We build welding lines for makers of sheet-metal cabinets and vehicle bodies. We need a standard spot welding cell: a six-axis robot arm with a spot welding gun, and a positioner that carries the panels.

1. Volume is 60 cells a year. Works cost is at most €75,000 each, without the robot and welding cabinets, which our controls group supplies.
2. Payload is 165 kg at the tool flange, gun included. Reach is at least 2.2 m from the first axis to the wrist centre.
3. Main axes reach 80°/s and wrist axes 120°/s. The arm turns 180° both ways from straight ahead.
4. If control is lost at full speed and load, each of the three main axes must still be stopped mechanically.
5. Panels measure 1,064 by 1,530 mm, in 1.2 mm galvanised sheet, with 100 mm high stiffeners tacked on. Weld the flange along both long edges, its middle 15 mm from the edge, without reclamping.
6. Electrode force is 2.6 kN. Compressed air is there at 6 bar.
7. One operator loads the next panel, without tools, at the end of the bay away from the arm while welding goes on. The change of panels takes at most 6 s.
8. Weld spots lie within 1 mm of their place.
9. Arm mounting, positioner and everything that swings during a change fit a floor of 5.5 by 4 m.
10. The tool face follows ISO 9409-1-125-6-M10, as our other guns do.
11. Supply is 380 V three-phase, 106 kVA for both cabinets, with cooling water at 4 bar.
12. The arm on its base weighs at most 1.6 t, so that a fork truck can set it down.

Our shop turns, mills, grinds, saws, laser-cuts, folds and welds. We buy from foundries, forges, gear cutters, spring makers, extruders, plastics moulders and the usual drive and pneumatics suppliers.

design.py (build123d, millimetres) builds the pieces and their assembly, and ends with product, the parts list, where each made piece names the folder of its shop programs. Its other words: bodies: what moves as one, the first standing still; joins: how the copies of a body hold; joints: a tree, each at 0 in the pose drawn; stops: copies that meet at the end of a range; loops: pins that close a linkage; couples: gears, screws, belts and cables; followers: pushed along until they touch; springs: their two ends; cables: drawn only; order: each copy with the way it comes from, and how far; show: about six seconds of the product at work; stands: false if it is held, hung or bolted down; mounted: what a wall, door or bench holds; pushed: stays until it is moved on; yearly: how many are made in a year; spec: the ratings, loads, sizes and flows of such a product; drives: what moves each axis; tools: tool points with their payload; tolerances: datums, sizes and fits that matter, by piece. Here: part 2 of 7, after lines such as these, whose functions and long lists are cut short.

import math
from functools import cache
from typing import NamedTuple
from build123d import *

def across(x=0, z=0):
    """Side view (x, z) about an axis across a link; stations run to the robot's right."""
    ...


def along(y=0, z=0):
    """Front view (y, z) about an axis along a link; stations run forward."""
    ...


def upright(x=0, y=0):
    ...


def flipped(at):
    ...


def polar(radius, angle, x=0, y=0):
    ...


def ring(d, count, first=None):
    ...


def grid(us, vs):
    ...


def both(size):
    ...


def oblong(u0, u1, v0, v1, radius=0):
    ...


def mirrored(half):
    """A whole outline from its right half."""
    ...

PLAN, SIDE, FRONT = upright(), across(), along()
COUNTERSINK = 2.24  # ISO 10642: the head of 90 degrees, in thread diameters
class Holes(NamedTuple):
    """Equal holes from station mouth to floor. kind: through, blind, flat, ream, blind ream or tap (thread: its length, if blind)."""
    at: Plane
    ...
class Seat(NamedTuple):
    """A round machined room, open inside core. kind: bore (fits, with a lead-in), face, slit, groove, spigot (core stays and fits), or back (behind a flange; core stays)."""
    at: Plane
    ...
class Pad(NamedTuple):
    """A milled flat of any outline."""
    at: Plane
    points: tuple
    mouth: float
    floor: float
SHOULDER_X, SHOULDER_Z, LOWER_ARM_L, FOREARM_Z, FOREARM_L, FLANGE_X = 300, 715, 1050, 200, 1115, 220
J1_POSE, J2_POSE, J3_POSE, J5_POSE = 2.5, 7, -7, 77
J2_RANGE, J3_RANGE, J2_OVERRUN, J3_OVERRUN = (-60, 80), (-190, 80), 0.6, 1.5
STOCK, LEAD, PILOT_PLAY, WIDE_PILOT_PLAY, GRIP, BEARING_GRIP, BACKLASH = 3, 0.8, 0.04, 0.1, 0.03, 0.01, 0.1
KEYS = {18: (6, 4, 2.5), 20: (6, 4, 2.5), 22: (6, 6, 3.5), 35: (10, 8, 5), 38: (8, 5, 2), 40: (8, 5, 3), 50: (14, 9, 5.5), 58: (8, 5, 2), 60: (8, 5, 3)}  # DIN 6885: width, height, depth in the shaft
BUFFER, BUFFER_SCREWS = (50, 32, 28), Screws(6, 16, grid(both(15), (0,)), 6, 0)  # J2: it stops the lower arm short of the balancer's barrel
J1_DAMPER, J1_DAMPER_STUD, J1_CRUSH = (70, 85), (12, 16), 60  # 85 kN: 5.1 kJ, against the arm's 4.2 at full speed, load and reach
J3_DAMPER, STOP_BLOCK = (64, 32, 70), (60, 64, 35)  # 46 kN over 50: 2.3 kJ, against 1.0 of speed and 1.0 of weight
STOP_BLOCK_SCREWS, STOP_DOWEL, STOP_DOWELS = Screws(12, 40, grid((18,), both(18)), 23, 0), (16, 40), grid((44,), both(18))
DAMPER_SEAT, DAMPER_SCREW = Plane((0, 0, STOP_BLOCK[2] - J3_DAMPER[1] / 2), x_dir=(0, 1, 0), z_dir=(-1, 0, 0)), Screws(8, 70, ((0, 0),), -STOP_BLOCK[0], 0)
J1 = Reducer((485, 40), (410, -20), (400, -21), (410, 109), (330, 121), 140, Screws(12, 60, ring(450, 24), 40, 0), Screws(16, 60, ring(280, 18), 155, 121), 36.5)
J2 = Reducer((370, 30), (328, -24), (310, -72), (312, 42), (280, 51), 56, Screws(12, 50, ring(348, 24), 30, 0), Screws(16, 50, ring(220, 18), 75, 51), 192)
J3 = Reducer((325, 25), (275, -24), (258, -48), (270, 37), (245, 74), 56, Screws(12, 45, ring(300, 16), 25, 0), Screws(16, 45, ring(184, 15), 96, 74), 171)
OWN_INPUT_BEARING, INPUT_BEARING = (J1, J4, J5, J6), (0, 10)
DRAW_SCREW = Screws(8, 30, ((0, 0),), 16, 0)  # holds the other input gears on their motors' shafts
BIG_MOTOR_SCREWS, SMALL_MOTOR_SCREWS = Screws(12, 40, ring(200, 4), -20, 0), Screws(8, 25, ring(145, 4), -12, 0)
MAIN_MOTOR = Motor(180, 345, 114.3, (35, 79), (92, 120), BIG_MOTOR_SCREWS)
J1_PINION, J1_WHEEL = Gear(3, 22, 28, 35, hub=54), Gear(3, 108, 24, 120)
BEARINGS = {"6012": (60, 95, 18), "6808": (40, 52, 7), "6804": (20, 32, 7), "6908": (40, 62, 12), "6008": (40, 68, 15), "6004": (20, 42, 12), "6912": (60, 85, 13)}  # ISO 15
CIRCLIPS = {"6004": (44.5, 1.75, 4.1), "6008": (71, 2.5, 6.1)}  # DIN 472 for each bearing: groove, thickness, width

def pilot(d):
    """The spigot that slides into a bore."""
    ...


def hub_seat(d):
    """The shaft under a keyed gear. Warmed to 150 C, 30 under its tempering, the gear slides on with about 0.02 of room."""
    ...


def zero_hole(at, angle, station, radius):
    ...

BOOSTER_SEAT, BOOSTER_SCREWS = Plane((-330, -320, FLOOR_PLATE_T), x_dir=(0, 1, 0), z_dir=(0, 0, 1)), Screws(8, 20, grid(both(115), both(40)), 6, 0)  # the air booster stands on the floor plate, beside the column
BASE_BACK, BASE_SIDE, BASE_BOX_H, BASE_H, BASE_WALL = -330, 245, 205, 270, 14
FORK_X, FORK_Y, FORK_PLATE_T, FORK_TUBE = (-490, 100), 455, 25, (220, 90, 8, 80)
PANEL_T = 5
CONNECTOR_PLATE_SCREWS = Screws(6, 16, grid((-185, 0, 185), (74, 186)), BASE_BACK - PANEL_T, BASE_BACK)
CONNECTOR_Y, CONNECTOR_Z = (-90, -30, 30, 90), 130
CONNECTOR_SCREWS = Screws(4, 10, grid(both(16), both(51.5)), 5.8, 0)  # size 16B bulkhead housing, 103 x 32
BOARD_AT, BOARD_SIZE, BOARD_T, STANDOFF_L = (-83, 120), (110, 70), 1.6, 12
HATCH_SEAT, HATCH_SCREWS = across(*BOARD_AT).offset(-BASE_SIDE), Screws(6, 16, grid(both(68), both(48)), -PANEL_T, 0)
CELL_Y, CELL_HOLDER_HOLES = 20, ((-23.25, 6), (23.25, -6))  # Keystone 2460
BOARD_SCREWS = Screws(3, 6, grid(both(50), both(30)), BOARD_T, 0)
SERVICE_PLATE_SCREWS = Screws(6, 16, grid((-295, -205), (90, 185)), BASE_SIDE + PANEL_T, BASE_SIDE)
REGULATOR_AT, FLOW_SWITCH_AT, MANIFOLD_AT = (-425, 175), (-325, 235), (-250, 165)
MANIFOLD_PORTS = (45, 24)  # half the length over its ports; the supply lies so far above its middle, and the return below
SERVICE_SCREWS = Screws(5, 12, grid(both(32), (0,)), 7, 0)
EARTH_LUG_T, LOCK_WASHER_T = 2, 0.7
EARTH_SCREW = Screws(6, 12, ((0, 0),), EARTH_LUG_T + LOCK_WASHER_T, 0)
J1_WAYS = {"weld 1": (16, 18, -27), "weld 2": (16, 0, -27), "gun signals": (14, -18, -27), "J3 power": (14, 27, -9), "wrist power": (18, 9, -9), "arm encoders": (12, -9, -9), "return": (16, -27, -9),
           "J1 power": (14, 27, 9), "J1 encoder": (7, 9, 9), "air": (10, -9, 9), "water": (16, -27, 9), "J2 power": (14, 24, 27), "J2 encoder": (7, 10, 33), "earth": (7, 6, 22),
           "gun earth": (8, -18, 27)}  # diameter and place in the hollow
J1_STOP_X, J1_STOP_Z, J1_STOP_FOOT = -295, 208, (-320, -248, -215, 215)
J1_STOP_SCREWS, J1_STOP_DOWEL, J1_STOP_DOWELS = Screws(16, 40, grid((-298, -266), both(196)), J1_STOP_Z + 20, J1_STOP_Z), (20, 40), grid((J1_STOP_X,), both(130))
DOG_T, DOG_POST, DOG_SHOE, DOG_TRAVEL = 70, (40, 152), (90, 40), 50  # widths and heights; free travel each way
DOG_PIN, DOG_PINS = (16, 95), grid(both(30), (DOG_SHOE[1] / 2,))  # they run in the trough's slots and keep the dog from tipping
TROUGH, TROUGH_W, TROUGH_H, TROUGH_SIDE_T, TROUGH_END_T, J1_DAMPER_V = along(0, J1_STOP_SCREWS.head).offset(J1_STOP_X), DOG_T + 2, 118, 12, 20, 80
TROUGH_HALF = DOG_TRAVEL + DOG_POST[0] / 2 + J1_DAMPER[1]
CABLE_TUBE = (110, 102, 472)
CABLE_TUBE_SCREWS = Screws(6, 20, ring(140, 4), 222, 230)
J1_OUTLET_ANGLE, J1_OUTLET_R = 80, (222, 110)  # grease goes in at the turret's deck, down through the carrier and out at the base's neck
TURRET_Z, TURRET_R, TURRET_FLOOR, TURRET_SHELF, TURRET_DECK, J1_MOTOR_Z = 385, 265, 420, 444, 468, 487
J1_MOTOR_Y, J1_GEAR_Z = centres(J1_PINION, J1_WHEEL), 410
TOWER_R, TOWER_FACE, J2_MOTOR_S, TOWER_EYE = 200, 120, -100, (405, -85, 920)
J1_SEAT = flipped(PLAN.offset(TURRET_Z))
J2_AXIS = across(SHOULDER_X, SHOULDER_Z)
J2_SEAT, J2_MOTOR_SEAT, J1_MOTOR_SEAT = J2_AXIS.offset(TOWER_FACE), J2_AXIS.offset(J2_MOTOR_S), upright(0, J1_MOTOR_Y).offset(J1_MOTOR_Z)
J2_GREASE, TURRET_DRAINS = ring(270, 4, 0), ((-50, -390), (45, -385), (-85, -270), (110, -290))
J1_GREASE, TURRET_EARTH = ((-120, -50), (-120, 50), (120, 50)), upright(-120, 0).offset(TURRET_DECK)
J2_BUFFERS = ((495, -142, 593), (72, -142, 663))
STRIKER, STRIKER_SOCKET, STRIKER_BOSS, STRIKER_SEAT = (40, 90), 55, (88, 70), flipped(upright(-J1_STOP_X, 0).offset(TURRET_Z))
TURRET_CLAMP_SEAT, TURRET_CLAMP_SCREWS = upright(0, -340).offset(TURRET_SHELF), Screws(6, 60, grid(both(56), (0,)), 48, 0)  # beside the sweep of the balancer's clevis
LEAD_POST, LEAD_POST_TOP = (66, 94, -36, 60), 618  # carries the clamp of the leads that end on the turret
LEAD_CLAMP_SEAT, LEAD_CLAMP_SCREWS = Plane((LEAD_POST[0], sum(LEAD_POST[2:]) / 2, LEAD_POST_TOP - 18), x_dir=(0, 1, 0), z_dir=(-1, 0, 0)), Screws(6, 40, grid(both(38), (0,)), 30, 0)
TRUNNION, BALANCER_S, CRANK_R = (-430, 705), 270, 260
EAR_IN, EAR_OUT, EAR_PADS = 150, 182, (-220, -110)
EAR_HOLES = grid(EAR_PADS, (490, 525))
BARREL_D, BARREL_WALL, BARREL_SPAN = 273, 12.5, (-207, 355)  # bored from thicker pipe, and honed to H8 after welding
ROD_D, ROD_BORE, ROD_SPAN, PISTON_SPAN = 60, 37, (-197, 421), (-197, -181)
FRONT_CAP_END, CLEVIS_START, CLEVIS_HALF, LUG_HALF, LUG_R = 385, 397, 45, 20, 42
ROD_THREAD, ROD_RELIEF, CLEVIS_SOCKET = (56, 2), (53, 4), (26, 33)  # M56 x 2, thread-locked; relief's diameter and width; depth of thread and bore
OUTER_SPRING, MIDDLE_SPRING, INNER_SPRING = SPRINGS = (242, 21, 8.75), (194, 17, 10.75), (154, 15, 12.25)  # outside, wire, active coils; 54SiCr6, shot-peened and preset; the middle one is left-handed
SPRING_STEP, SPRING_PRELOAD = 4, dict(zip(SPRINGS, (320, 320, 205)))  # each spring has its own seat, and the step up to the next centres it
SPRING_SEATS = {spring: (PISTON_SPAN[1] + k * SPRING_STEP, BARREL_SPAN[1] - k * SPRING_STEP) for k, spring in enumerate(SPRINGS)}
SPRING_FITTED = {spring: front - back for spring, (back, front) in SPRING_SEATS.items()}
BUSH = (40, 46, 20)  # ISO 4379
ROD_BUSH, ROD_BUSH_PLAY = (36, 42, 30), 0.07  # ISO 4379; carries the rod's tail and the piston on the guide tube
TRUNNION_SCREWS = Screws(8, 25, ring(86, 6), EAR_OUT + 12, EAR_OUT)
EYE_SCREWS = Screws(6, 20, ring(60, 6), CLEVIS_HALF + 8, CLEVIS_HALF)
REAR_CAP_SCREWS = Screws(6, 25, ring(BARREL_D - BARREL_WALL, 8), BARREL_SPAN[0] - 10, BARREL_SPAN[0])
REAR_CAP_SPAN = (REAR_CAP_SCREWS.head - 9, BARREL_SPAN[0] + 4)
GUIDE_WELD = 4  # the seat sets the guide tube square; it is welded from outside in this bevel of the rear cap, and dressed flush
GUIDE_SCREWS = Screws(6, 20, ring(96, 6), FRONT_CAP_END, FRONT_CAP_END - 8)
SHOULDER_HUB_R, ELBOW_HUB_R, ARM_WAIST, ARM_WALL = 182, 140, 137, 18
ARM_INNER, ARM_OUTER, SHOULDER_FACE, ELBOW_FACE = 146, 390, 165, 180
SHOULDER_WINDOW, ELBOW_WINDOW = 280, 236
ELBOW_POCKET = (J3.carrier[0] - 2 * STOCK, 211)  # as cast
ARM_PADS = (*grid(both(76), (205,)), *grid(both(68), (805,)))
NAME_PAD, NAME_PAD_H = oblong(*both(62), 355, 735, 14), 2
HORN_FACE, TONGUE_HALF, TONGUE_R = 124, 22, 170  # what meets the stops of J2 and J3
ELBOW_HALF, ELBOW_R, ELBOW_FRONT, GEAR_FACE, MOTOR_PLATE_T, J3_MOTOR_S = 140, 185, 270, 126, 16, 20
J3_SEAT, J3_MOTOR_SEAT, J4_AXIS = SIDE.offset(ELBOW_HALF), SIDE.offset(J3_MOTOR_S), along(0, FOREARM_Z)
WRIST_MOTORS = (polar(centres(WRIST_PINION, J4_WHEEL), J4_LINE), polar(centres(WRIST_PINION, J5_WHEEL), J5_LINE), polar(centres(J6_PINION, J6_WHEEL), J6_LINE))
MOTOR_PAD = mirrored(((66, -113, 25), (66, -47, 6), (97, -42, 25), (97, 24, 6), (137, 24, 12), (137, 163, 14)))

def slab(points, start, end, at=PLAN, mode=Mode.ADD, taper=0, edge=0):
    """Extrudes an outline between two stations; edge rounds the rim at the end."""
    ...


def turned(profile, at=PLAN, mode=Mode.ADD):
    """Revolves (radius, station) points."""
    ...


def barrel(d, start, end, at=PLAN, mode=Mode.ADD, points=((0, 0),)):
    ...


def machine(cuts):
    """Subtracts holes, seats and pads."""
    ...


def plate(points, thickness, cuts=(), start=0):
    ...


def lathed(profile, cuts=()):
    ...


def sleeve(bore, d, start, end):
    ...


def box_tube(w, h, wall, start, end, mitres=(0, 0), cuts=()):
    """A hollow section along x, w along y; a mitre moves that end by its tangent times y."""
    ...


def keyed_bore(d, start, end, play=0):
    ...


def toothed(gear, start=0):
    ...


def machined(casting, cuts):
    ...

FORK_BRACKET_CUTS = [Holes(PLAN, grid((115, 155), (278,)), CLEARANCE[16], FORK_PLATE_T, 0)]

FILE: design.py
FORK_POCKET_TUBE = (*FORK_TUBE[:3], 0, FORK_TUBE[3])


@cache
def make_fork_bracket():
    return plate(((92, 256, 6), (200, 256, 6), (200, 575, 12), (20, 575, 6), (20, 335, 6), (92, 320, 10)), FORK_PLATE_T, FORK_BRACKET_CUTS)


@cache
def make_fork_pocket():
    return box_tube(*FORK_POCKET_TUBE)


def connector_cuts(us, v):
    return [cut for u in us for cut in (Pad(upright(u, v), oblong(*both(17.5), *both(43), 3), 0, -PANEL_T), CONNECTOR_SCREWS.tapped(upright(u, v), PANEL_T))]


CONNECTOR_PLATE_CUTS = [CONNECTOR_PLATE_SCREWS.clear(PLAN.offset(-BASE_BACK)), *connector_cuts(CONNECTOR_Y, CONNECTOR_Z)]
BATTERY_HATCH_CUTS = [HATCH_SCREWS.clear(), BOARD_SCREWS.tapped(through=PANEL_T)]
STOP_BLOCK_CUTS = [STOP_BLOCK_SCREWS.sunk(STOP_BLOCK[2] - STOP_BLOCK_SCREWS.head), STOP_BLOCK_SCREWS.clear(), DAMPER_SCREW.clear(DAMPER_SEAT),
                   Holes(PLAN, STOP_DOWELS, STOP_DOWEL[0] + PILOT_PLAY, STOP_BLOCK[2], 0, "ream")]
J1_STOP_FOOT_CUTS = [J1_STOP_SCREWS.clear(), Holes(PLAN, J1_STOP_DOWELS, J1_STOP_DOWEL[0] + PILOT_PLAY, J1_STOP_SCREWS.head, J1_STOP_Z, "ream")]
DOG_SLOT = DOG_PIN[0] / 2 + 1
J1_STOP_PLATE_CUTS = [Pad(upright(0, DOG_PINS[1][1]), oblong(*both(DOG_PINS[1][0] + DOG_TRAVEL + J1_CRUSH + DOG_SLOT), *both(DOG_SLOT), DOG_SLOT - 1), TROUGH_SIDE_T, 0)]
J1_STOP_END_CUTS = [Holes(PLAN, ((0, J1_DAMPER_V),), J1_DAMPER_STUD[0], 0, -TROUGH_END_T, "tap")]
J1_STOP_DOG = mirrored(((DOG_SHOE[0] / 2, 0, 4), (DOG_SHOE[0] / 2, DOG_SHOE[1], 4), (DOG_POST[0] / 2, DOG_SHOE[1], 4), (DOG_POST[0] / 2, DOG_POST[1], 3)))
J1_STOP_DOG_CUTS = [Holes(PLAN, DOG_PINS, DOG_PIN[0], DOG_T / 2, -DOG_T / 2, "ream")]


@cache
def make_battery_hatch():
    return plate(oblong(*both(77), *both(57), 6), PANEL_T, BATTERY_HATCH_CUTS, -PANEL_T)


@cache
def make_stop_buffer():
    return plate(oblong(*both(BUFFER[0] / 2), *both(BUFFER[1] / 2), 3), BUFFER[2], [BUFFER_SCREWS.sunk(BUFFER[2] - BUFFER_SCREWS.head), BUFFER_SCREWS.clear()])


@cache
def make_stop_block():
    return plate(oblong(0, STOP_BLOCK[0], *both(STOP_BLOCK[1] / 2)), STOP_BLOCK[2], STOP_BLOCK_CUTS)


@cache
def make_j1_stop_foot():
    return plate(oblong(J1_STOP_X - 53, J1_STOP_X + 53, *J1_STOP_FOOT[2:], 8), J1_STOP_SCREWS.head - J1_STOP_Z, J1_STOP_FOOT_CUTS, J1_STOP_Z)


@cache
def make_j1_stop_plate():
    half = TROUGH_HALF + TROUGH_END_T + 6
    return plate(mirrored(((half, 0), (half, TROUGH_H, 4))), TROUGH_SIDE_T, J1_STOP_PLATE_CUTS)


@cache
def make_j1_stop_end():
    return plate(oblong(*both(TROUGH_W / 2), 0, TROUGH_H), TROUGH_END_T, J1_STOP_END_CUTS, -TROUGH_END_T)


@cache
def make_j1_stop_dog():
    return plate(J1_STOP_DOG, DOG_T, J1_STOP_DOG_CUTS, -DOG_T / 2)


@cache
def make_j1_damper():
    (d, length), (thread, stud) = J1_DAMPER, J1_DAMPER_STUD
    return lathed(((0, -stud), (thread / 2, -stud), (thread / 2, 0), (d / 2, 0), (d / 2, length, 2), (0, length)))


@cache
def make_j3_damper():
    return plate(oblong(*both(J3_DAMPER[0] / 2), *both(J3_DAMPER[1] / 2), 3), J3_DAMPER[2], [DAMPER_SCREW.tapped()])


@cache
def make_earth_lug():
    return plate(oblong(-6, 22, *both(6), 5), EARTH_LUG_T, [EARTH_SCREW.clear()])


@cache
def make_cable_clamp(hole, ways):
    return lathed(oblong(0, hole / 2 + 0.6, 0, 30), [Holes(PLAN, ((x, y),), d, 30, 0) for d, x, y in ways])


def make_harness_clamp(screws, lanes):
    with BuildPart() as clamp:
        slab(oblong(*both(screws.points[1][0] + 7), *both(15), 3), 0, screws.head)
        machine([screws.clear(), *(Holes(SIDE, (lane,), J1_WAYS[way][0], *both(15)) for way, lane in lanes.items())])
    return clamp.part


@cache
def make_tube_liner():
    r = CABLE_TUBE[1] / 2 + 0.2
    return lathed(((r - 3, -16), (r - 1, -16), (r, -14), (r, 0), (r + 8, 0), (r + 8, 9, 4), (r - 5, 9, 8), (r - 5, -8)))


@cache
def make_connector_plate():
    return plate(oblong(*both(196), 64, 196, 6), PANEL_T, CONNECTOR_PLATE_CUTS, -PANEL_T)


@cache
def make_connector():
    with BuildPart() as housing:
        slab(oblong(*both(21.5), *both(56.5), 4), 0, CONNECTOR_SCREWS.head)
        slab(oblong(*both(21.5), *both(46), 4), 5, 29)
        slab(oblong(*both(17), *both(42), 3), -18, 0)
        slab(oblong(*both(18), *both(42), 2), 14, 29, mode=Mode.SUBTRACT)
        machine([CONNECTOR_SCREWS.clear()])
    return housing.part


@cache
def make_battery_board():
    return plate(oblong(*both(BOARD_SIZE[0] / 2), *both(BOARD_SIZE[1] / 2)), BOARD_T, [Holes(PLAN, BOARD_SCREWS.points, 3.2, BOARD_T, 0), Holes(upright(0, CELL_Y), CELL_HOLDER_HOLES, 2.64, BOARD_T, 0)])


@cache
def make_board_standoff():
    with BuildPart() as standoff:
        slab(ring(6.3, 6), 0, STANDOFF_L)
        barrel(3, -PANEL_T, 0)
        barrel(3, STANDOFF_L - 7, STANDOFF_L, mode=Mode.SUBTRACT)
    return standoff.part


SERVICE_PLATE_CUTS = [
    SERVICE_PLATE_SCREWS.clear(PLAN.offset(-BASE_SIDE - PANEL_T)),
    *(SERVICE_SCREWS.tapped(upright(*at), PANEL_T) for at in (REGULATOR_AT, FLOW_SWITCH_AT, MANIFOLD_AT)),
]


@cache
def make_service_plate():
    return plate(((-470, 130, 8), (-330, 78, 8), (-193, 78, 8), (-193, 200, 8), (-280, 252, 8), (-370, 252, 8), (-470, 200, 8)), PANEL_T, SERVICE_PLATE_CUTS, -PANEL_T)


def service_foot():
    slab(oblong(*both(39), *both(12), 3), 0, SERVICE_SCREWS.head)
    machine([SERVICE_SCREWS.clear()])


STANDING = Plane((0, 0, 45), x_dir=(1, 0, 0), z_dir=(0, 1, 0))


@cache
def make_air_regulator():
    with BuildPart() as unit:
        service_foot()
        slab(oblong(*both(25), *both(25), 5), 6, 72)
        turned(((0, -105), (8, -105), (22, -88, 8), (22, 45), (17, 55), (19, 62), (19, 102, 4), (0, 102)), STANDING)
        barrel(48, 72, 92)
    return unit.part


@cache
def make_flow_switch():
    """The stem stands in a tee, whose union goes straight onto the manifold's return port."""
    u, v = (manifold - port - switch for manifold, port, switch in zip(MANIFOLD_AT, MANIFOLD_PORTS, FLOW_SWITCH_AT))
    with BuildPart() as unit:
        service_foot()
        slab(oblong(*both(22), *both(16), 5), 6, 64)
        turned(((0, -90), (12, -90), (12, 16), (19, 16), (19, 32), (0, 32)), STANDING)
        slab(oblong(*both(30), 28, 86, 5), 12, 82, edge=4)
        barrel(27, *both(u), along(v, STANDING.origin.Z))
    return unit.part


@cache
def make_water_manifold():
    with BuildPart() as unit:
        service_foot()
        slab(oblong(*both(25), *both(46), 3), 6, 70, edge=2)
        for v in both(MANIFOLD_PORTS[1]):
            barrel(20, *both(MANIFOLD_PORTS[0]), along(v, STANDING.origin.Z))
    return unit.part


@cache
def make_air_booster():
    """Two drive cylinders with the valve block between them; the ports look up."""
    with BuildPart() as unit:
        slab(oblong(*both(130), *both(52), 4), 0, BOOSTER_SCREWS.head)
        slab(oblong(*both(30), *both(40), 4), 5, 120)
        barrel(90, *both(100), along(0, 60))
        barrel(20, 118, 132, points=grid(both(15), (0,)))
        machine([BOOSTER_SCREWS.clear()])
    return unit.part


CABLE_TUBE_PROFILE = ((CABLE_TUBE[1] / 2, 222), (78, 222), (78, 230), (pilot(CABLE_TUBE[0]) / 2, 230), (pilot(CABLE_TUBE[0]) / 2, CABLE_TUBE[2] - 3), (CABLE_TUBE[0] / 2 - 1, CABLE_TUBE[2]), (CABLE_TUBE[1] / 2, CABLE_TUBE[2]))
CABLE_TUBE_CUTS = [CABLE_TUBE_SCREWS.clear()]


@cache
def make_cable_tube():
    return lathed(CABLE_TUBE_PROFILE, CABLE_TUBE_CUTS)


# ---------------------------------------------------------------- bought drive parts
@cache
def make_reducer_case(unit):
    inner = unit.carrier[0] / 2 + 0.2
    steps = ((unit.tail[0], unit.tail[1], unit.pilot[1]), (pilot(unit.pilot[0]), unit.pilot[1], 0), (unit.flange[0], 0, unit.flange[1]), (unit.body[0], unit.flange[1], unit.body[1]))
    return lathed(((inner, unit.tail[1]), *((d / 2, s) for d, *span in steps for s in span), (inner, unit.body[1])), [unit.case_screws.clear()])


@cache
def make_reducer_carrier(unit):
    with BuildPart() as carrier:
        turned(oblong(unit.bore / 2, pilot(unit.carrier[0]) / 2, unit.tail[1], unit.carrier[1]))
        if unit in OWN_INPUT_BEARING:
            barrel(unit.bore + 12.1, INPUT_BEARING[0] - 0.05, INPUT_BEARING[1] + 0.05, mode=Mode.SUBTRACT)
        if unit is J1:
            barrel(12, unit.tail[1], unit.carrier[1], mode=Mode.SUBTRACT, points=(polar(J1_OUTLET_R[1], -J1_OUTLET_ANGLE),))
        machine([unit.carrier_screws.tapped()])
    return carrier.part


@cache
def make_reducer_input(unit, start, end, socket, socket_end):
    """The input gear, bored and keyed for the shaft that drives it."""
    with BuildPart() as gear:
        barrel(unit.bore - 0.1, start, end)
        if unit in OWN_INPUT_BEARING:
            barrel(unit.bore + 12, *INPUT_BEARING)
        else:
            machine([DRAW_SCREW.sunk(end - socket_end, PLAN.offset(socket_end)), DRAW_SCREW.clear(PLAN.offset(socket_end))])
        keyed_bore(socket, start, socket_end, PILOT_PLAY)
    return gear.part


@cache
def make_reducer_shaft(unit, d, span):
    """An input gear with a keyed stub for a mitre gear."""
    with BuildPart() as gear:
        barrel(unit.bore - 0.1, span[1], unit.body[1])
        barrel(unit.bore + 12, *INPUT_BEARING)
        keyed_shaft(d, *span)
    return gear.part


@cache
def make_centre_gear():
    with BuildPart() as gear:
        toothed(J1_WHEEL)
        barrel(J1.bore - 0.1, -60, 0)
        barrel(J1.bore + 12, *(TURRET_Z - J1_GEAR_Z - s for s in INPUT_BEARING))
        barrel(J1_WHEEL.bore, -60, J1_WHEEL.width, mode=Mode.SUBTRACT)
    return gear.part


def keyed_shaft(d, start, end, plain=0):
    width, height, depth = KEYS[d]
    barrel(hub_seat(d), start, end)
    slab(oblong(0, d / 2 + height - depth, *both(width / 2)), start + plain, end)


@cache
def make_motor(motor):
    """Frame with stator, brake and encoder cap; power and encoder sockets on the -y side, and a lifting eye opposite on the large sizes."""
    half, notch, back = motor.square / 2, motor.square * 0.31, -motor.length
    frame = [(u * c - v * s, u * s + v * c, 3) for c, s in ((1, 0), (0, 1), (-1, 0), (0, -1)) for u, v in ((half, notch), (notch, notch), (notch, half))]
    with BuildPart() as case:
        slab(oblong(*both(half), *both(half), 10), motor.screws.head, 0)
        barrel(pilot(motor.pilot), 0, 3)
        slab(frame, 0.86 * back, motor.screws.head)
        slab(oblong(*both(0.72 * half), *both(0.72 * half), 18), 0.86 * back, back, edge=5)
        with Locations((0, 0, 0.36 * back)), PolarLocations(half, 4), GridLocations(1, notch / 2.5, 1, 5):
            Box(6, 5, -0.5 * back, mode=Mode.SUBTRACT)
        for d, z, out in ((38, 0.6, 34), (26, 0.92, 8)) if motor.square > 150 else ((26, 0.935, 20),):
            barrel(d, 0, half + out, across(0, z * back), points=((0, 0),) if motor.square > 150 else grid(both(16), (0,)))
        if motor.square > 150:
            with Locations(along(half + 21, 0.62 * back)):
                Torus(17, 5)
            barrel(22, -half + 4, -half - 5, across(0, 0.62 * back))
        barrel(motor.rotor[0] + 1.6, -40 - motor.rotor[1] - 1, -39, mode=Mode.SUBTRACT)
        barrel(motor.rotor[0] + 1.6, 0.78 * back - 0.3, 0.78 * back + 8.3, mode=Mode.SUBTRACT)
        barrel(52, 0.93 * back - 1, 0.93 * back + 3, mode=Mode.SUBTRACT)
        barrel(motor.shaft[0] + 0.1, 0.93 * back, 3, mode=Mode.SUBTRACT)
        machine([motor.screws.clear()])
    return case.part


def shaft_end(motor):
    return [DRAW_SCREW.tapped(PLAN.offset(motor.shaft[1]))]


@cache
def make_rotor(motor):
    """Shaft with magnets, brake disc and code disc."""
    back = -motor.length
    with BuildPart() as rotor:
        keyed_shaft(motor.shaft[0], 0.93 * back, motor.shaft[1], 10 - 0.93 * back)
        barrel(motor.rotor[0], -40 - motor.rotor[1], -40)
        barrel(motor.rotor[0], 0.78 * back, 0.78 * back + 8)
        barrel(50, 0.93 * back, 0.93 * back + 2)
        machine(shaft_end(motor))
    return rotor.part


@cache
def make_inner_ring(size):
    bore, d, width = BEARINGS[size]
    return sleeve(bore, bore + 0.32 * (d - bore), 0, width)


@cache
def make_outer_ring(size):
    bore, d, width = BEARINGS[size]
    return sleeve(bore + 0.32 * (d - bore) + 0.1, d, 0, width)


@cache
def make_ring(bore, d, width):
    return sleeve(bore, d, 0, width)


@cache
def make_lip_seal(shaft, bore, width):
    return sleeve(shaft - 0.3, bore + 0.3, 0, width)


@cache
def make_grommet(bore, hole, length):
    r = hole / 2 + 0.2
    return lathed(((bore / 2, -length), (r - 1, -length), (r, 2 - length), (r, 0), (r + 3, 0), (r + 3, 3, 1), (bore / 2, 3)))


@cache
def make_circlip(size):
    groove, thickness, width = CIRCLIPS[size]
    return lathed(oblong(groove / 2 - width, groove / 2, 0, thickness), [Pad(PLAN, oblong(0, groove, *both(groove / 8)), thickness, 0)])


@cache
def make_o_ring(bore, cord):
    with BuildPart() as seal:
        Torus((bore + cord) / 2, cord / 2)
    return seal.part


@cache
def make_pin(d, length):
    return lathed(((0, 0), (d / 2 - 1, 0), (d / 2, 1), (d / 2, length - 1), (d / 2 - 1, length), (0, length)))


@cache
def make_key(d, length):
    width, height, _ = KEYS[d]
    return plate(oblong(*both(width / 2), *both(length / 2 - 0.15), width / 2 - 0.01), height)


@cache
def make_screw(standard, d, length):
    head = {3: 5.5, 4: 7, 5: 8.5, 6: 10, 8: 13, 10: 16}.get(d, 1.5 * d)
    with BuildPart() as screw:
        turned(((0, -length), (d / 2 - 0.5, -length), (d / 2, 0.5 - length), (d / 2, 0), (0, 0)))
        if standard == "ISO4017":
            slab(ring(head / math.cos(math.pi / 6), 6, 0), 0, 0.625 * d)
        elif standard == "ISO10642":
            turned(((0, -COUNTERSINK * d / 2), (COUNTERSINK * d / 2, 0), (0, 0)))
            slab(ring(0.77 * d, 6, 0), -0.4 * d, 0, mode=Mode.SUBTRACT)
        else:
            turned(((0, 0), (head / 2, 0), (head / 2, 0.9 * d), (0.44 * head, d), (0, d)))
            slab(ring(0.92 * d, 6, 0), 0.45 * d, d, mode=Mode.SUBTRACT)
    return screw.part


@cache
def make_set_screw(d, length):
    with BuildPart() as screw:
        turned(((0, -length), (0.38 * d, -length), (d / 2, 0.12 * d - length), (d / 2, 0), (0, 0)))
        slab(ring(0.58 * d, 6, 0), -0.4 * length, 0, mode=Mode.SUBTRACT)
    return screw.part


@cache
def make_stud_part(d, height, thread, length):
    """A plug or fitting: a round body on a threaded stud."""
    return lathed(((0, -length), (thread / 2, -length), (thread / 2, 0), (d / 2, 0), (d / 2, height, min(d, height) / 6), (0, height)))


# ---------------------------------------------------------------- turret
EAR = ((70, 386, 10), (70, 430, 10), (-5, 440, 100), (-140, 610, 200), (-405, 788, 45), (-505, 762, 45), (-488, 660, 60), (-385, 600, 150), (-190, 386, 200))
# Shelf, cradle and saddle tie the outer ear to the turret, under the barrel's sweep: at full lean the barrel yaws by 1 mrad
CRADLE = ((-60, 388), (-60, TURRET_SHELF), (-140, TURRET_SHELF, 140), (-230, 477, 8), (-251, 457, 8), (-188, 388, 190))
SADDLE, SADDLE_SPAN = mirrored(((EAR_IN + 8, 430), (EAR_IN + 8, 520), (120, 482, 120), (50, TURRET_SHELF - 4))), (-150, -80)
TOWER = ((110, 388), (400, 388, 60), (485, 480, 80), (SHOULDER_X + TOWER_R - 2, SHOULDER_Z), (SHOULDER_X - TOWER_R + 2, SHOULDER_Z), (60, 460), (60, 388))


@cache
def turret_casting():
    raw = TURRET_Z - STOCK
    with BuildPart() as casting:
        turned(((0, raw), (TURRET_R, raw), (TURRET_R - 1, TURRET_FLOOR + 2, 8), (212, TURRET_FLOOR + 2, 15), (192, TURRET_DECK, 15), (0, TURRET_DECK)))
        slab(((-100, -90), (-100, -BALANCER_S - EAR_IN - 18, 10), (65, -BALANCER_S - EAR_IN - 18, 60), (238, -100), (0, -90)), TURRET_Z + STOCK, TURRET_SHELF, edge=12)
        slab(CRADLE, BALANCER_S - EAR_IN - 9, BALANCER_S + EAR_IN + 9, SIDE)
        slab(SADDLE, *SADDLE_SPAN, along(-BALANCER_S))
        slab(TOWER, 55, TOWER_FACE - 6, SIDE, edge=12)
        slab(TOWER, 55, -8, SIDE, edge=12)
        turned(((0, -10), (TOWER_R, -10, 14), (TOWER_R, TOWER_FACE - 4, 10), (187, TOWER_FACE - 4), (187, TOWER_FACE + STOCK), (0, TOWER_FACE + STOCK)), J2_AXIS)
        slab(oblong(*both(96), *both(96), 20), 0, J2_MOTOR_S - STOCK, J2_AXIS)
        turned(((0, 830), (24, 830), (22, TOWER_EYE[2], 4), (0, TOWER_EYE[2])), upright(*TOWER_EYE[:2]))
        slab(oblong(*LEAD_POST, 4), TURRET_DECK - 5, LEAD_POST_TOP)
        slab(oblong(*both(96), *both(96), 20), 395, J1_MOTOR_Z + STOCK, upright(0, J1_MOTOR_Y))
        for side in both(1):
            middle = BALANCER_S + side * (EAR_IN + 14)
            for way in both(14):
                slab(EAR, middle, middle + way, SIDE, edge=6)
            barrel(112, middle, BALANCER_S + side * (EAR_OUT + STOCK), across(*TRUNNION))
        barrel(42, 0, 2 * BALANCER_S, across(*TRUNNION), Mode.SUBTRACT)
        for x in EAR_PADS:
            slab(oblong(x - 13, x + 13, 470, 545, 12), BALANCER_S + EAR_IN + 14, BALANCER_S + EAR_OUT + 3, SIDE, edge=3)
        for (x, y, z), inward in zip(J2_BUFFERS, (-1, 1)):
            slab(((-y + 18, z), (-y + 18, z - 28), (100, z - 95), (70, z - 95), (70, z)), -x - 27, -x + 27, Plane((0, 0, 0), x_dir=(0, -1, 0), z_dir=(-1, 0, 0)))
            slab(oblong(*sorted((x, x + 50 * inward)), z - 95, z), 70, 100, SIDE)
        turned(((0, raw), (201, raw), (201, 408), (170, 408), (170, 440, 6), (58, 440), (58, 480), (0, 480)), mode=Mode.SUBTRACT)
        turned(((0, 406), (42, 406), (42, 422, 4), (74, 422, 8), (74, 455, 8), (42, 455, 4), (42, 500), (0, 500)), upright(0, J1_MOTOR_Y), Mode.SUBTRACT)
        turned(((0, -110), (50, -110), (50, -68, 4), (76, -68, 8), (76, 20, 8), (160, 20, 8), (160, 130), (0, 130)), J2_AXIS, Mode.SUBTRACT)
        slab(((96, 471, 12), (202, 471, 15), (226, 426, 15), (390, 426, 15), (450, 490, 15), (458, 580, 12), (368, 520, 60), (232, 520, 60), (118, 610, 12)), -20, 85, SIDE, Mode.SUBTRACT, edge=8)
        turned(((0, STOCK), (STRIKER_BOSS[0] / 2, STOCK), (STRIKER_BOSS[0] / 2, -STRIKER_BOSS[1], 10), (0, -STRIKER_BOSS[1])), STRIKER_SEAT)
    return casting.part

TURRET_CUTS = [
    Holes(PLAN, TURRET_DRAINS, 6.6, TURRET_SHELF, TURRET_Z - STOCK), Holes(J2_AXIS, J2_GREASE, 6, -10, 20, "tap"), Holes(PLAN, J1_GREASE, 6, TURRET_DECK, 440, "tap"),
    Holes(SIDE, EAR_HOLES, 6.6, BALANCER_S - EAR_IN - 28, BALANCER_S - EAR_IN + 32), Holes(SIDE, EAR_HOLES, 6.6, BALANCER_S + EAR_OUT + 3, BALANCER_S + EAR_IN - 32),
    Seat(J1_SEAT, 2 * TURRET_R + 4, STOCK, 0, 402, "face"), Seat(J1_SEAT, J1.pilot[0], 0, J1.pilot[1] - 1, 402),
    Pad(J1_MOTOR_SEAT, oblong(*both(108), *both(108), 12), STOCK, 0), Seat(J1_MOTOR_SEAT, MAIN_MOTOR.pilot, 0, -5, 84),
    Seat(PLAN, 130, 440, 453, 116), Seat(STRIKER_SEAT, STRIKER_BOSS[0] + 4, STOCK, 0, 0, "face"), Seat(STRIKER_SEAT, STRIKER[0] - 0.04, 0, -STRIKER_SOCKET, 0),
    Seat(J2_SEAT, 378, STOCK, 0, 320, "face"), Seat(J2_SEAT, J2.pilot[0], 0, J2.pilot[1] - 1, 320),
    Pad(J2_MOTOR_SEAT, oblong(*both(108), *both(108), 12), -STOCK, 0), Seat(J2_MOTOR_SEAT, MAIN_MOTOR.pilot, 0, 5, 100),
    *(cut for at in (across(*TRUNNION).offset(BALANCER_S), flipped(across(*TRUNNION).offset(BALANCER_S)))
      for cut in (Seat(at, 118, EAR_OUT + STOCK, EAR_OUT, 42, "face"), Seat(at, 50, EAR_OUT, EAR_IN - 1, 42), TRUNNION_SCREWS.tapped(at))),
    J1.case_screws.tapped(J1_SEAT)._replace(floor=-31, thread=27), J2.case_screws.tapped(J2_SEAT), BIG_MOTOR_SCREWS.tapped(flipped(J1_MOTOR_SEAT)), BIG_MOTOR_SCREWS.tapped(J2_MOTOR_SEAT),
    TURRET_CLAMP_SCREWS.tapped(TURRET_CLAMP_SEAT), LEAD_CLAMP_SCREWS.tapped(LEAD_CLAMP_SEAT),
    zero_hole(PLAN, 135, 403, TURRET_R), zero_hole(J2_AXIS, 180, 60, TOWER_R),
    *(BUFFER_SCREWS.tapped(upright(x, y).offset(z)) for x, y, z in J2_BUFFERS), Holes(PLAN, (TOWER_EYE[:2],), 16, TOWER_EYE[2], TOWER_EYE[2] - 30, "tap", 25), EARTH_SCREW.tapped(TURRET_EARTH),
]


@cache
def make_turret():
    return machined(turret_casting(), TURRET_CUTS)


# ---------------------------------------------------------------- balancer, its stations counted from the trunnions
BARREL_BORE = BARREL_D - 2 * BARREL_WALL
BOSS_SPAN, BOSS_D = (BARREL_BORE / 2 + 1, EAR_IN - 1), 70
BALANCER_BARREL_CUTS = [*(Seat(FRONT, BOSS_D + 0.4, side * BARREL_D / 2, side * 116, 0, "face") for side in both(1)), REAR_CAP_SCREWS.tapped()]
TRUNNION_BOSS_PROFILE, TRUNNION_BOSS_CUTS = oblong(BUSH[0] / 2 + 1, BOSS_D / 2, *BOSS_SPAN), [Seat(PLAN, BUSH[1], BOSS_SPAN[1], BOSS_SPAN[1] - BUSH[2])]
PISTON_SEATS, CAP_SEATS = ([((outside - 2 * wire) / 2 - 1, seats[end] + rise * way) for (outside, wire, _), seats in SPRING_SEATS.items() for rise in (0, SPRING_STEP)] for end, way in ((0, 1), (1, -1)))
PISTON_HUB, CAP_HUB = PISTON_SEATS[-1][1], CAP_SEATS[-1][1]
FRONT_CAP_PROFILE = ((37, CAP_HUB), *CAP_SEATS[::-1], (BARREL_D / 2, BARREL_SPAN[1]), (BARREL_D / 2, FRONT_CAP_END, 22), (57, FRONT_CAP_END), (57, GUIDE_SCREWS.face), (37 + LEAD, GUIDE_SCREWS.face),
                     (37, GUIDE_SCREWS.face - LEAD))
FRONT_CAP_CUTS = [GUIDE_SCREWS.tapped(), Holes(PLAN, ring(170, 6, 0), 10, FRONT_CAP_END, SPRING_SEATS[MIDDLE_SPRING][1], "tap")]
REAR_CAP_PROFILE = ((18, REAR_CAP_SPAN[0] + GUIDE_WELD), (18 + GUIDE_WELD, REAR_CAP_SPAN[0]), (122, REAR_CAP_SPAN[0], 8), (122, REAR_CAP_SCREWS.head), (BARREL_D / 2 + 1, REAR_CAP_SCREWS.head), (BARREL_D / 2 + 1, BARREL_SPAN[0]),
                    (pilot(BARREL_BORE) / 2, BARREL_SPAN[0]), (pilot(BARREL_BORE) / 2, REAR_CAP_SPAN[1] - 1), (BARREL_BORE / 2 - 1, REAR_CAP_SPAN[1]), (18 + LEAD, REAR_CAP_SPAN[1]), (18, REAR_CAP_SPAN[1] - LEAD))
REAR_CAP_CUTS = [REAR_CAP_SCREWS.clear(), Holes(PLAN, ring(160, 2), 12, *REAR_CAP_SPAN, "tap")]  # two jacking screws take the preload while the eye pin goes in or out
PISTON_PROFILE = ((ROD_D / 2, PISTON_SPAN[0]), (BARREL_BORE / 2 - 1, PISTON_SPAN[0]), (BARREL_BORE / 2 - 1, PISTON_SPAN[1]), *PISTON_SEATS, (ROD_D / 2 + LEAD, PISTON_HUB), (ROD_D / 2, PISTON_HUB - LEAD))
ROD_BUSH_SEAT = ((ROD_BORE / 2, ROD_SPAN[0] + ROD_BUSH[2]), (ROD_BUSH[1] / 2, ROD_SPAN[0] + ROD_BUSH[2]), (ROD_BUSH[1] / 2, ROD_SPAN[0] + LEAD), (ROD_BUSH[1] / 2 + LEAD, ROD_SPAN[0]))
PULL_ROD_PROFILE = (*ROD_BUSH_SEAT, (pilot(ROD_D) / 2, ROD_SPAN[0]), (pilot(ROD_D) / 2, CLEVIS_START - 0.5), (pilot(ROD_D) / 2 - 0.5, CLEVIS_START),
                    (ROD_RELIEF[0] / 2, CLEVIS_START), (ROD_RELIEF[0] / 2, CLEVIS_START + ROD_RELIEF[1]), (ROD_THREAD[0] / 2, CLEVIS_START + ROD_RELIEF[1]),
                    (ROD_THREAD[0] / 2, ROD_SPAN[1] - 1.5), (ROD_THREAD[0] / 2 - 1.5, ROD_SPAN[1]), (ROD_BORE / 2, ROD_SPAN[1]))
ROD_GUIDE_PROFILE = ((ROD_D / 2 + 0.02, CAP_HUB), (37 - PILOT_PLAY / 2, CAP_HUB), (37 - PILOT_PLAY / 2, GUIDE_SCREWS.face), (56, GUIDE_SCREWS.face), (56, GUIDE_SCREWS.head),
                     (ROD_D / 2 + LEAD, GUIDE_SCREWS.head), (ROD_D / 2 + 0.02, GUIDE_SCREWS.head - LEAD))
ROD_GUIDE_CUTS = [GUIDE_SCREWS.clear()]
JOURNAL = BUSH[0] / 2 - 0.03
TRUNNION_PIN_PROFILE = ((0, 130), (JOURNAL - 1, 130), (JOURNAL, 131), (JOURNAL, BOSS_SPAN[1] + 0.3), (24, BOSS_SPAN[1] + 0.3), (25 - PILOT_PLAY / 2, BOSS_SPAN[1] + 1.3), (25 - PILOT_PLAY / 2, EAR_OUT), (54, EAR_OUT),
                        (54, TRUNNION_SCREWS.head, 2), (0, TRUNNION_SCREWS.head))
TRUNNION_PIN_CUTS = [TRUNNION_SCREWS.clear()]
EYE_PIN_PROFILE = ((0, -CLEVIS_HALF), (JOURNAL - 1, -CLEVIS_HALF), (JOURNAL, 1 - CLEVIS_HALF), (JOURNAL, CLEVIS_HALF), (38, CLEVIS_HALF), (38, EYE_SCREWS.head, 2), (0, EYE_SCREWS.head))
EYE_PIN_CUTS = [EYE_SCREWS.clear()]
GUIDE_TUBE, GUIDE_TRACK_D = (36 + GRIP, 27, REAR_CAP_SPAN[0], 260), ROD_BUSH[0] - ROD_BUSH_PLAY
GUIDE_RELIEF, GUIDE_LEAD = (35.4, 2), 1.5  # diameter and width of the groove between seat and track; chamfer that finds the bush
EYE = polar(CRANK_R, 180 - J2_POSE, SHOULDER_X, SHOULDER_Z)
EYE_REACH, BALANCER_RISE = math.dist(EYE, TRUNNION), math.degrees(math.atan2(EYE[1] - TRUNNION[1], EYE[0] - TRUNNION[0]))
CLEVIS_AXIS = FRONT.offset(-EYE_REACH)


@cache
def make_balancer_barrel():
    return lathed(oblong(BARREL_BORE / 2, BARREL_D / 2, *BARREL_SPAN), BALANCER_BARREL_CUTS)


@cache
def make_trunnion_boss():
    return lathed(TRUNNION_BOSS_PROFILE, TRUNNION_BOSS_CUTS)


@cache
def make_front_cap():
    return lathed(FRONT_CAP_PROFILE, FRONT_CAP_CUTS)


@cache
def make_rear_cap():
    return lathed(REAR_CAP_PROFILE, REAR_CAP_CUTS)


@cache
def make_piston():
    return lathed(PISTON_PROFILE)


@cache
def make_pull_rod():
    return lathed(PULL_ROD_PROFILE)


@cache
def make_guide_tube():
    (d, bore, start, end), (groove, width), seat, r = GUIDE_TUBE, GUIDE_RELIEF, REAR_CAP_SPAN[1], GUIDE_TRACK_D / 2
    return lathed(((bore / 2, start), (d / 2, start), (d / 2, seat), (groove / 2, seat), (groove / 2, seat + width), (r, seat + width), (r, end - GUIDE_LEAD), (r - GUIDE_LEAD, end), (bore / 2, end)))


@cache
def make_rod_guide():
    return lathed(ROD_GUIDE_PROFILE, ROD_GUIDE_CUTS)


@cache
def make_outer_spring():
    return sleeve(OUTER_SPRING[0] - 2 * OUTER_SPRING[1], OUTER_SPRING[0], 0, SPRING_FITTED[OUTER_SPRING])


@cache
def make_middle_spring():
    return sleeve(MIDDLE_SPRING[0] - 2 * MIDDLE_SPRING[1], MIDDLE_SPRING[0], 0, SPRING_FITTED[MIDDLE_SPRING])


@cache
def make_inner_spring():
    return sleeve(INNER_SPRING[0] - 2 * INNER_SPRING[1], INNER_SPRING[0], 0, SPRING_FITTED[INNER_SPRING])


@cache
def make_trunnion_pin():
    return lathed(TRUNNION_PIN_PROFILE, TRUNNION_PIN_CUTS)


@cache
def make_eye_pin():
    return lathed(EYE_PIN_PROFILE, EYE_PIN_CUTS)


@cache
def clevis_casting():
    with BuildPart() as casting:
        slab(((CLEVIS_START - STOCK - EYE_REACH, -40), (40, -40, 39), (40, 40, 39), (CLEVIS_START - STOCK - EYE_REACH, 40)), *both(CLEVIS_HALF + STOCK), SIDE)
        slab(oblong(-LUG_R - 3, 60, *both(LUG_HALF + 1.5), 3), -50, 50, mode=Mode.SUBTRACT)
        barrel(ROD_BORE + 3, CLEVIS_START - STOCK, EYE_REACH - LUG_R - 3, CLEVIS_AXIS, Mode.SUBTRACT)
    return casting.part


CLEVIS_CUTS = [
    *(Pad(SIDE, oblong(-150, 110, *both(110)), side * (CLEVIS_HALF + STOCK), side * CLEVIS_HALF) for side in both(1)),
    Pad(CLEVIS_AXIS, oblong(*both(120), *both(110)), CLEVIS_START - STOCK, CLEVIS_START),
    Holes(SIDE, ((0, 0),), BUSH[0], CLEVIS_HALF, -CLEVIS_HALF, "ream"), EYE_SCREWS.tapped(SIDE),
]
CLEVIS_THREAD = [Holes(CLEVIS_AXIS, ((0, 0),), d, CLEVIS_START, CLEVIS_START + depth, "flat") for d, depth in zip((ROD_THREAD[0], ROD_THREAD[0] - ROD_THREAD[1]), CLEVIS_SOCKET)]


@cache
def make_clevis():
    return machined(clevis_casting(), CLEVIS_CUTS + CLEVIS_THREAD)


# ---------------------------------------------------------------- lower arm
def arm_body(inset, inner, edge):
    """The lower arm's box, or with an inset the room in it: waisted in side view, crowned and sloped at both ends in front view."""
    low, high, waist, outer = SHOULDER_HUB_R - inset, ELBOW_HUB_R - inset, ARM_WAIST - inset, ARM_OUTER - inset
    with BuildPart(mode=Mode.PRIVATE) as box:
        with BuildSketch(SIDE.offset(inner)):
            with BuildLine():
                a, b = polar(low, 4), polar(high, 0, 0, LOWER_ARM_L)
                for side in both(1):
                    Spline((side * a[0], a[1]), (side * waist, LOWER_ARM_L / 2), (side * b[0], b[1]), tangents=(polar(1, 90 + 4 * side), (0, 1)))
                ThreePointArc(a, (0, -low), (-a[0], a[1]))
                ThreePointArc(b, (0, LOWER_ARM_L + high), (-b[0], b[1]))
            make_face()
        extrude(amount=300)
        slab(((0, -220), (62 - outer, -220), (-outer, 170, 1500), (-outer, 830, 1200), (76 - outer, 1230), (0, 1230)), -250, 250, FRONT, Mode.INTERSECT)
        fillet([e for e in box.edges() if e.bounding_box().max.Y < -250], edge)
        fillet(box.faces().sort_by(Axis.Y)[-1].edges(), 10)
    return box.part


@cache
def lower_arm_casting():
    shoulder_floor, elbow_floor = TOWER_FACE + J2.carrier_screws.head + STOCK, ELBOW_HALF + J3.carrier_screws.head + STOCK
    top = across(0, LOWER_ARM_L)
    with BuildPart() as room:
        add(arm_body(ARM_WALL, ARM_INNER + ARM_WALL, 14))
        barrel(460, 0, shoulder_floor, SIDE, Mode.SUBTRACT)
        slab(NAME_PAD, ARM_OUTER - ARM_WALL - 1, ARM_OUTER - ARM_WALL + 2 * NAME_PAD_H, SIDE, taper=40)  # the pad is cored out, so that it freezes before the wall that feeds it
        turned(((0, 0), (280, 0), (280, ELBOW_FACE + 28), (170, ELBOW_FACE + 28), (145, elbow_floor), (0, elbow_floor)), top, Mode.SUBTRACT)
    with BuildPart() as casting:
        add(arm_body(0, ARM_INNER, 26))
        slab(((-260, -260), (260, -260), polar(340, 57), polar(208, 57), (0, 248, 208), polar(208, 123), polar(340, 123)), 0, SHOULDER_FACE + 1, SIDE, Mode.SUBTRACT)
        slab(mirrored(((TONGUE_HALF, LOWER_ARM_L - TONGUE_R, 4), (TONGUE_HALF, 775, 15), (200, 775), (200, 1250))), 0, ELBOW_FACE + 1, SIDE, Mode.SUBTRACT)
        barrel(320, SHOULDER_FACE - STOCK, SHOULDER_FACE + 5, SIDE)
        barrel(268, ELBOW_FACE - STOCK, ELBOW_FACE + 5, top)
        for (x, _, z), lean in zip(J2_BUFFERS, (J2_RANGE[1] + J2_OVERRUN, J2_RANGE[0] - J2_OVERRUN)):  # horns, which land flat on the buffers
            side, u, v = math.copysign(1, lean), x - SHOULDER_X, z + BUFFER[2] - SHOULDER_Z
            horn = ((u - 29 * side, v, 4), (u + 34 * side, v, 4), (u + 40 * side, v + 55, 6), (TOWER_R * side, v + 55, 6))
            slab(horn, HORN_FACE, SHOULDER_FACE + 10, Plane(Rot(0, -lean, 0) * SIDE.location))
        for u, v in ARM_PADS:
            turned(((0, ARM_OUTER - 14), (36, ARM_OUTER - 14), (26, ARM_OUTER + 4, 3), (0, ARM_OUTER + 4)), across(u, v))
        slab(NAME_PAD, ARM_OUTER - 4, ARM_OUTER + NAME_PAD_H, SIDE, taper=40)
        neck = ((-150, 85), (-195, 29, 14), (-CRANK_R, LUG_R - 1))
        slab((*neck, *((p[0], -p[1], *p[2:]) for p in neck[::-1])), BALANCER_S - LUG_HALF, BALANCER_S + LUG_HALF, SIDE)
        barrel(2 * LUG_R, BALANCER_S - LUG_HALF, BALANCER_S + LUG_HALF, across(-CRANK_R))
        add(room.part, mode=Mode.SUBTRACT)
        barrel(BUSH[1] - 8, BALANCER_S - LUG_HALF, BALANCER_S + LUG_HALF, across(-CRANK_R), Mode.SUBTRACT)
        barrel(SHOULDER_WINDOW, 260, 420, SIDE, Mode.SUBTRACT)
        barrel(ELBOW_POCKET[0], 0, ELBOW_POCKET[1], top, Mode.SUBTRACT)
        barrel(ELBOW_WINDOW, 260, 420, top, Mode.SUBTRACT)
    return casting.part


J2_IN_ARM, J3_IN_ARM = SIDE.offset(TOWER_FACE), across(0, LOWER_ARM_L).offset(ELBOW_HALF)
LOWER_ARM_CUTS = [
    Holes(SIDE, ARM_PADS, 6.6, ARM_OUTER + 4, ARM_OUTER - 30), Holes(SIDE, ARM_PADS[:2], 6.6, HORN_FACE, HORN_FACE + 78), Holes(SIDE, ARM_PADS[2:], 6.6, ARM_INNER, ARM_INNER + 70),
    Seat(SIDE, 326, SHOULDER_FACE - STOCK, SHOULDER_FACE, 0, "face"), Seat(SIDE, J2.carrier[0], SHOULDER_FACE, TOWER_FACE + J2.carrier[1]),
    Seat(across(0, LOWER_ARM_L), 274, ELBOW_FACE - STOCK, ELBOW_FACE, ELBOW_POCKET[0], "face"), Seat(across(0, LOWER_ARM_L), ELBOW_POCKET[0] - 4, ELBOW_POCKET[1], ELBOW_HALF + J3.carrier[1], 0, "face"),
    Seat(across(0, LOWER_ARM_L), J3.carrier[0], ELBOW_FACE, ELBOW_HALF + J3.carrier[1], ELBOW_POCKET[0]),
    *(cut for unit, at in ((J2, J2_IN_ARM), (J3, J3_IN_ARM)) for cut in (unit.carrier_screws.sunk(STOCK, at), unit.carrier_screws.clear(at))),
    Seat(across(-CRANK_R), BUSH[1], BALANCER_S - LUG_HALF, BALANCER_S + LUG_HALF + 1, BUSH[1] - 8),
    zero_hole(SIDE, 180, 185, SHOULDER_HUB_R), zero_hole(across(0, LOWER_ARM_L), 180, 225, ELBOW_HUB_R),
]


@cache
def make_lower_arm():
    return machined(lower_arm_casting(), LOWER_ARM_CUTS)


# ---------------------------------------------------------------- elbow and forearm
@cache
def elbow_housing_casting():
    side, front, back = ELBOW_HALF + STOCK, ELBOW_FRONT + STOCK, GEAR_FACE - STOCK
    with BuildPart() as cable_room:
        slab(((118, -128, 8), (252, -60, 8), (252, 66, 8), (118, 66, 8)), *both(122), SIDE)
        slab(((-122, -170), (-28, -170), (122, -60, 10), (122, 80), (-122, 80)), 100, 260, FRONT, Mode.INTERSECT)
        turned(((0, 73), (162, 73, 8), (162, 130), (0, 130)), SIDE, Mode.SUBTRACT)
    with BuildPart() as grease_room:
        turned(((0, 54), (133, 54, 10), (133, 100), (0, 100)), SIDE)
        slab(oblong(-200, 84, -200, 62, 12), 0, 120, SIDE, Mode.INTERSECT)
    with BuildPart() as casting:
        slab(((98, -157), (front, -72), (front, 264), (back + 4, 264), (back + 4, 82), (98, 82)), side, -ELBOW_HALF, SIDE)
        slab(((-side, -190), (-20, -190), (ELBOW_HALF, -72, 12), (ELBOW_HALF, 264, 14), (-side, 264, 8)), 90, 280, FRONT, Mode.INTERSECT)
        turned(((0, 100), (ELBOW_R, 100, 10), (ELBOW_R, side - 7, 6), (166, side - 7), (166, side), (0, side)), SIDE)
        slab((polar(ELBOW_R - 1, -64), (130, -140), (130, 218), (70, 218, 20), polar(ELBOW_R - 1, 112)), 104, side, SIDE)
        turned(((0, 73), (149, 73, 8), (149, 104), (0, 104)), SIDE)
        with BuildPart():
            turned(((0, J3_MOTOR_S + 4), (ELBOW_R - 1, J3_MOTOR_S + 4, 14), (ELBOW_R - 1, 112), (0, 112)), SIDE)
            slab(oblong(-200, 110, -200, 84), 0, 120, SIDE, Mode.INTERSECT)
        slab(oblong(-90, 90, -90, 84, 22), J3_MOTOR_S - STOCK, 40, SIDE)
        turned(((0, back + 6), (118, back + 6), (118, 250, 6), (127, 250), (127, front), (0, front)), J4_AXIS)
        for u, v in WRIST_MOTORS[:2]:
            turned(((0, back + 6), (61, back + 6), (60, 212, 16), (0, 212)), along(u, FOREARM_Z + v))
        slab(MOTOR_PAD, back, 152, J4_AXIS, edge=4)
        barrel(36, 300, 350, upright(232, 0))
        add([cable_room.part, grease_room.part], mode=Mode.SUBTRACT)
        slab(oblong(*both(94), -38, 42, 12), 240, 280, FRONT, Mode.SUBTRACT)
        turned(((0, 100), (77, 100), (77, 156), (98, 176, 8), (98, 235, 8), (36, 235), (36, 280), (0, 280)), J4_AXIS, Mode.SUBTRACT)
        barrel(92, back, 196, J4_AXIS, Mode.SUBTRACT, WRIST_MOTORS[:2])
        turned(((0, 10), (50, 10), (50, 88), (133, 88, 4), (133, 150), (0, 150)), SIDE, Mode.SUBTRACT)
    return casting.part


GEAR_FACE_SWEEP = mirrored(((68, -115, 26), (68, -49), (99, -44, 26), (99, 21), (175, 21, 26), (175, 200, 26)))
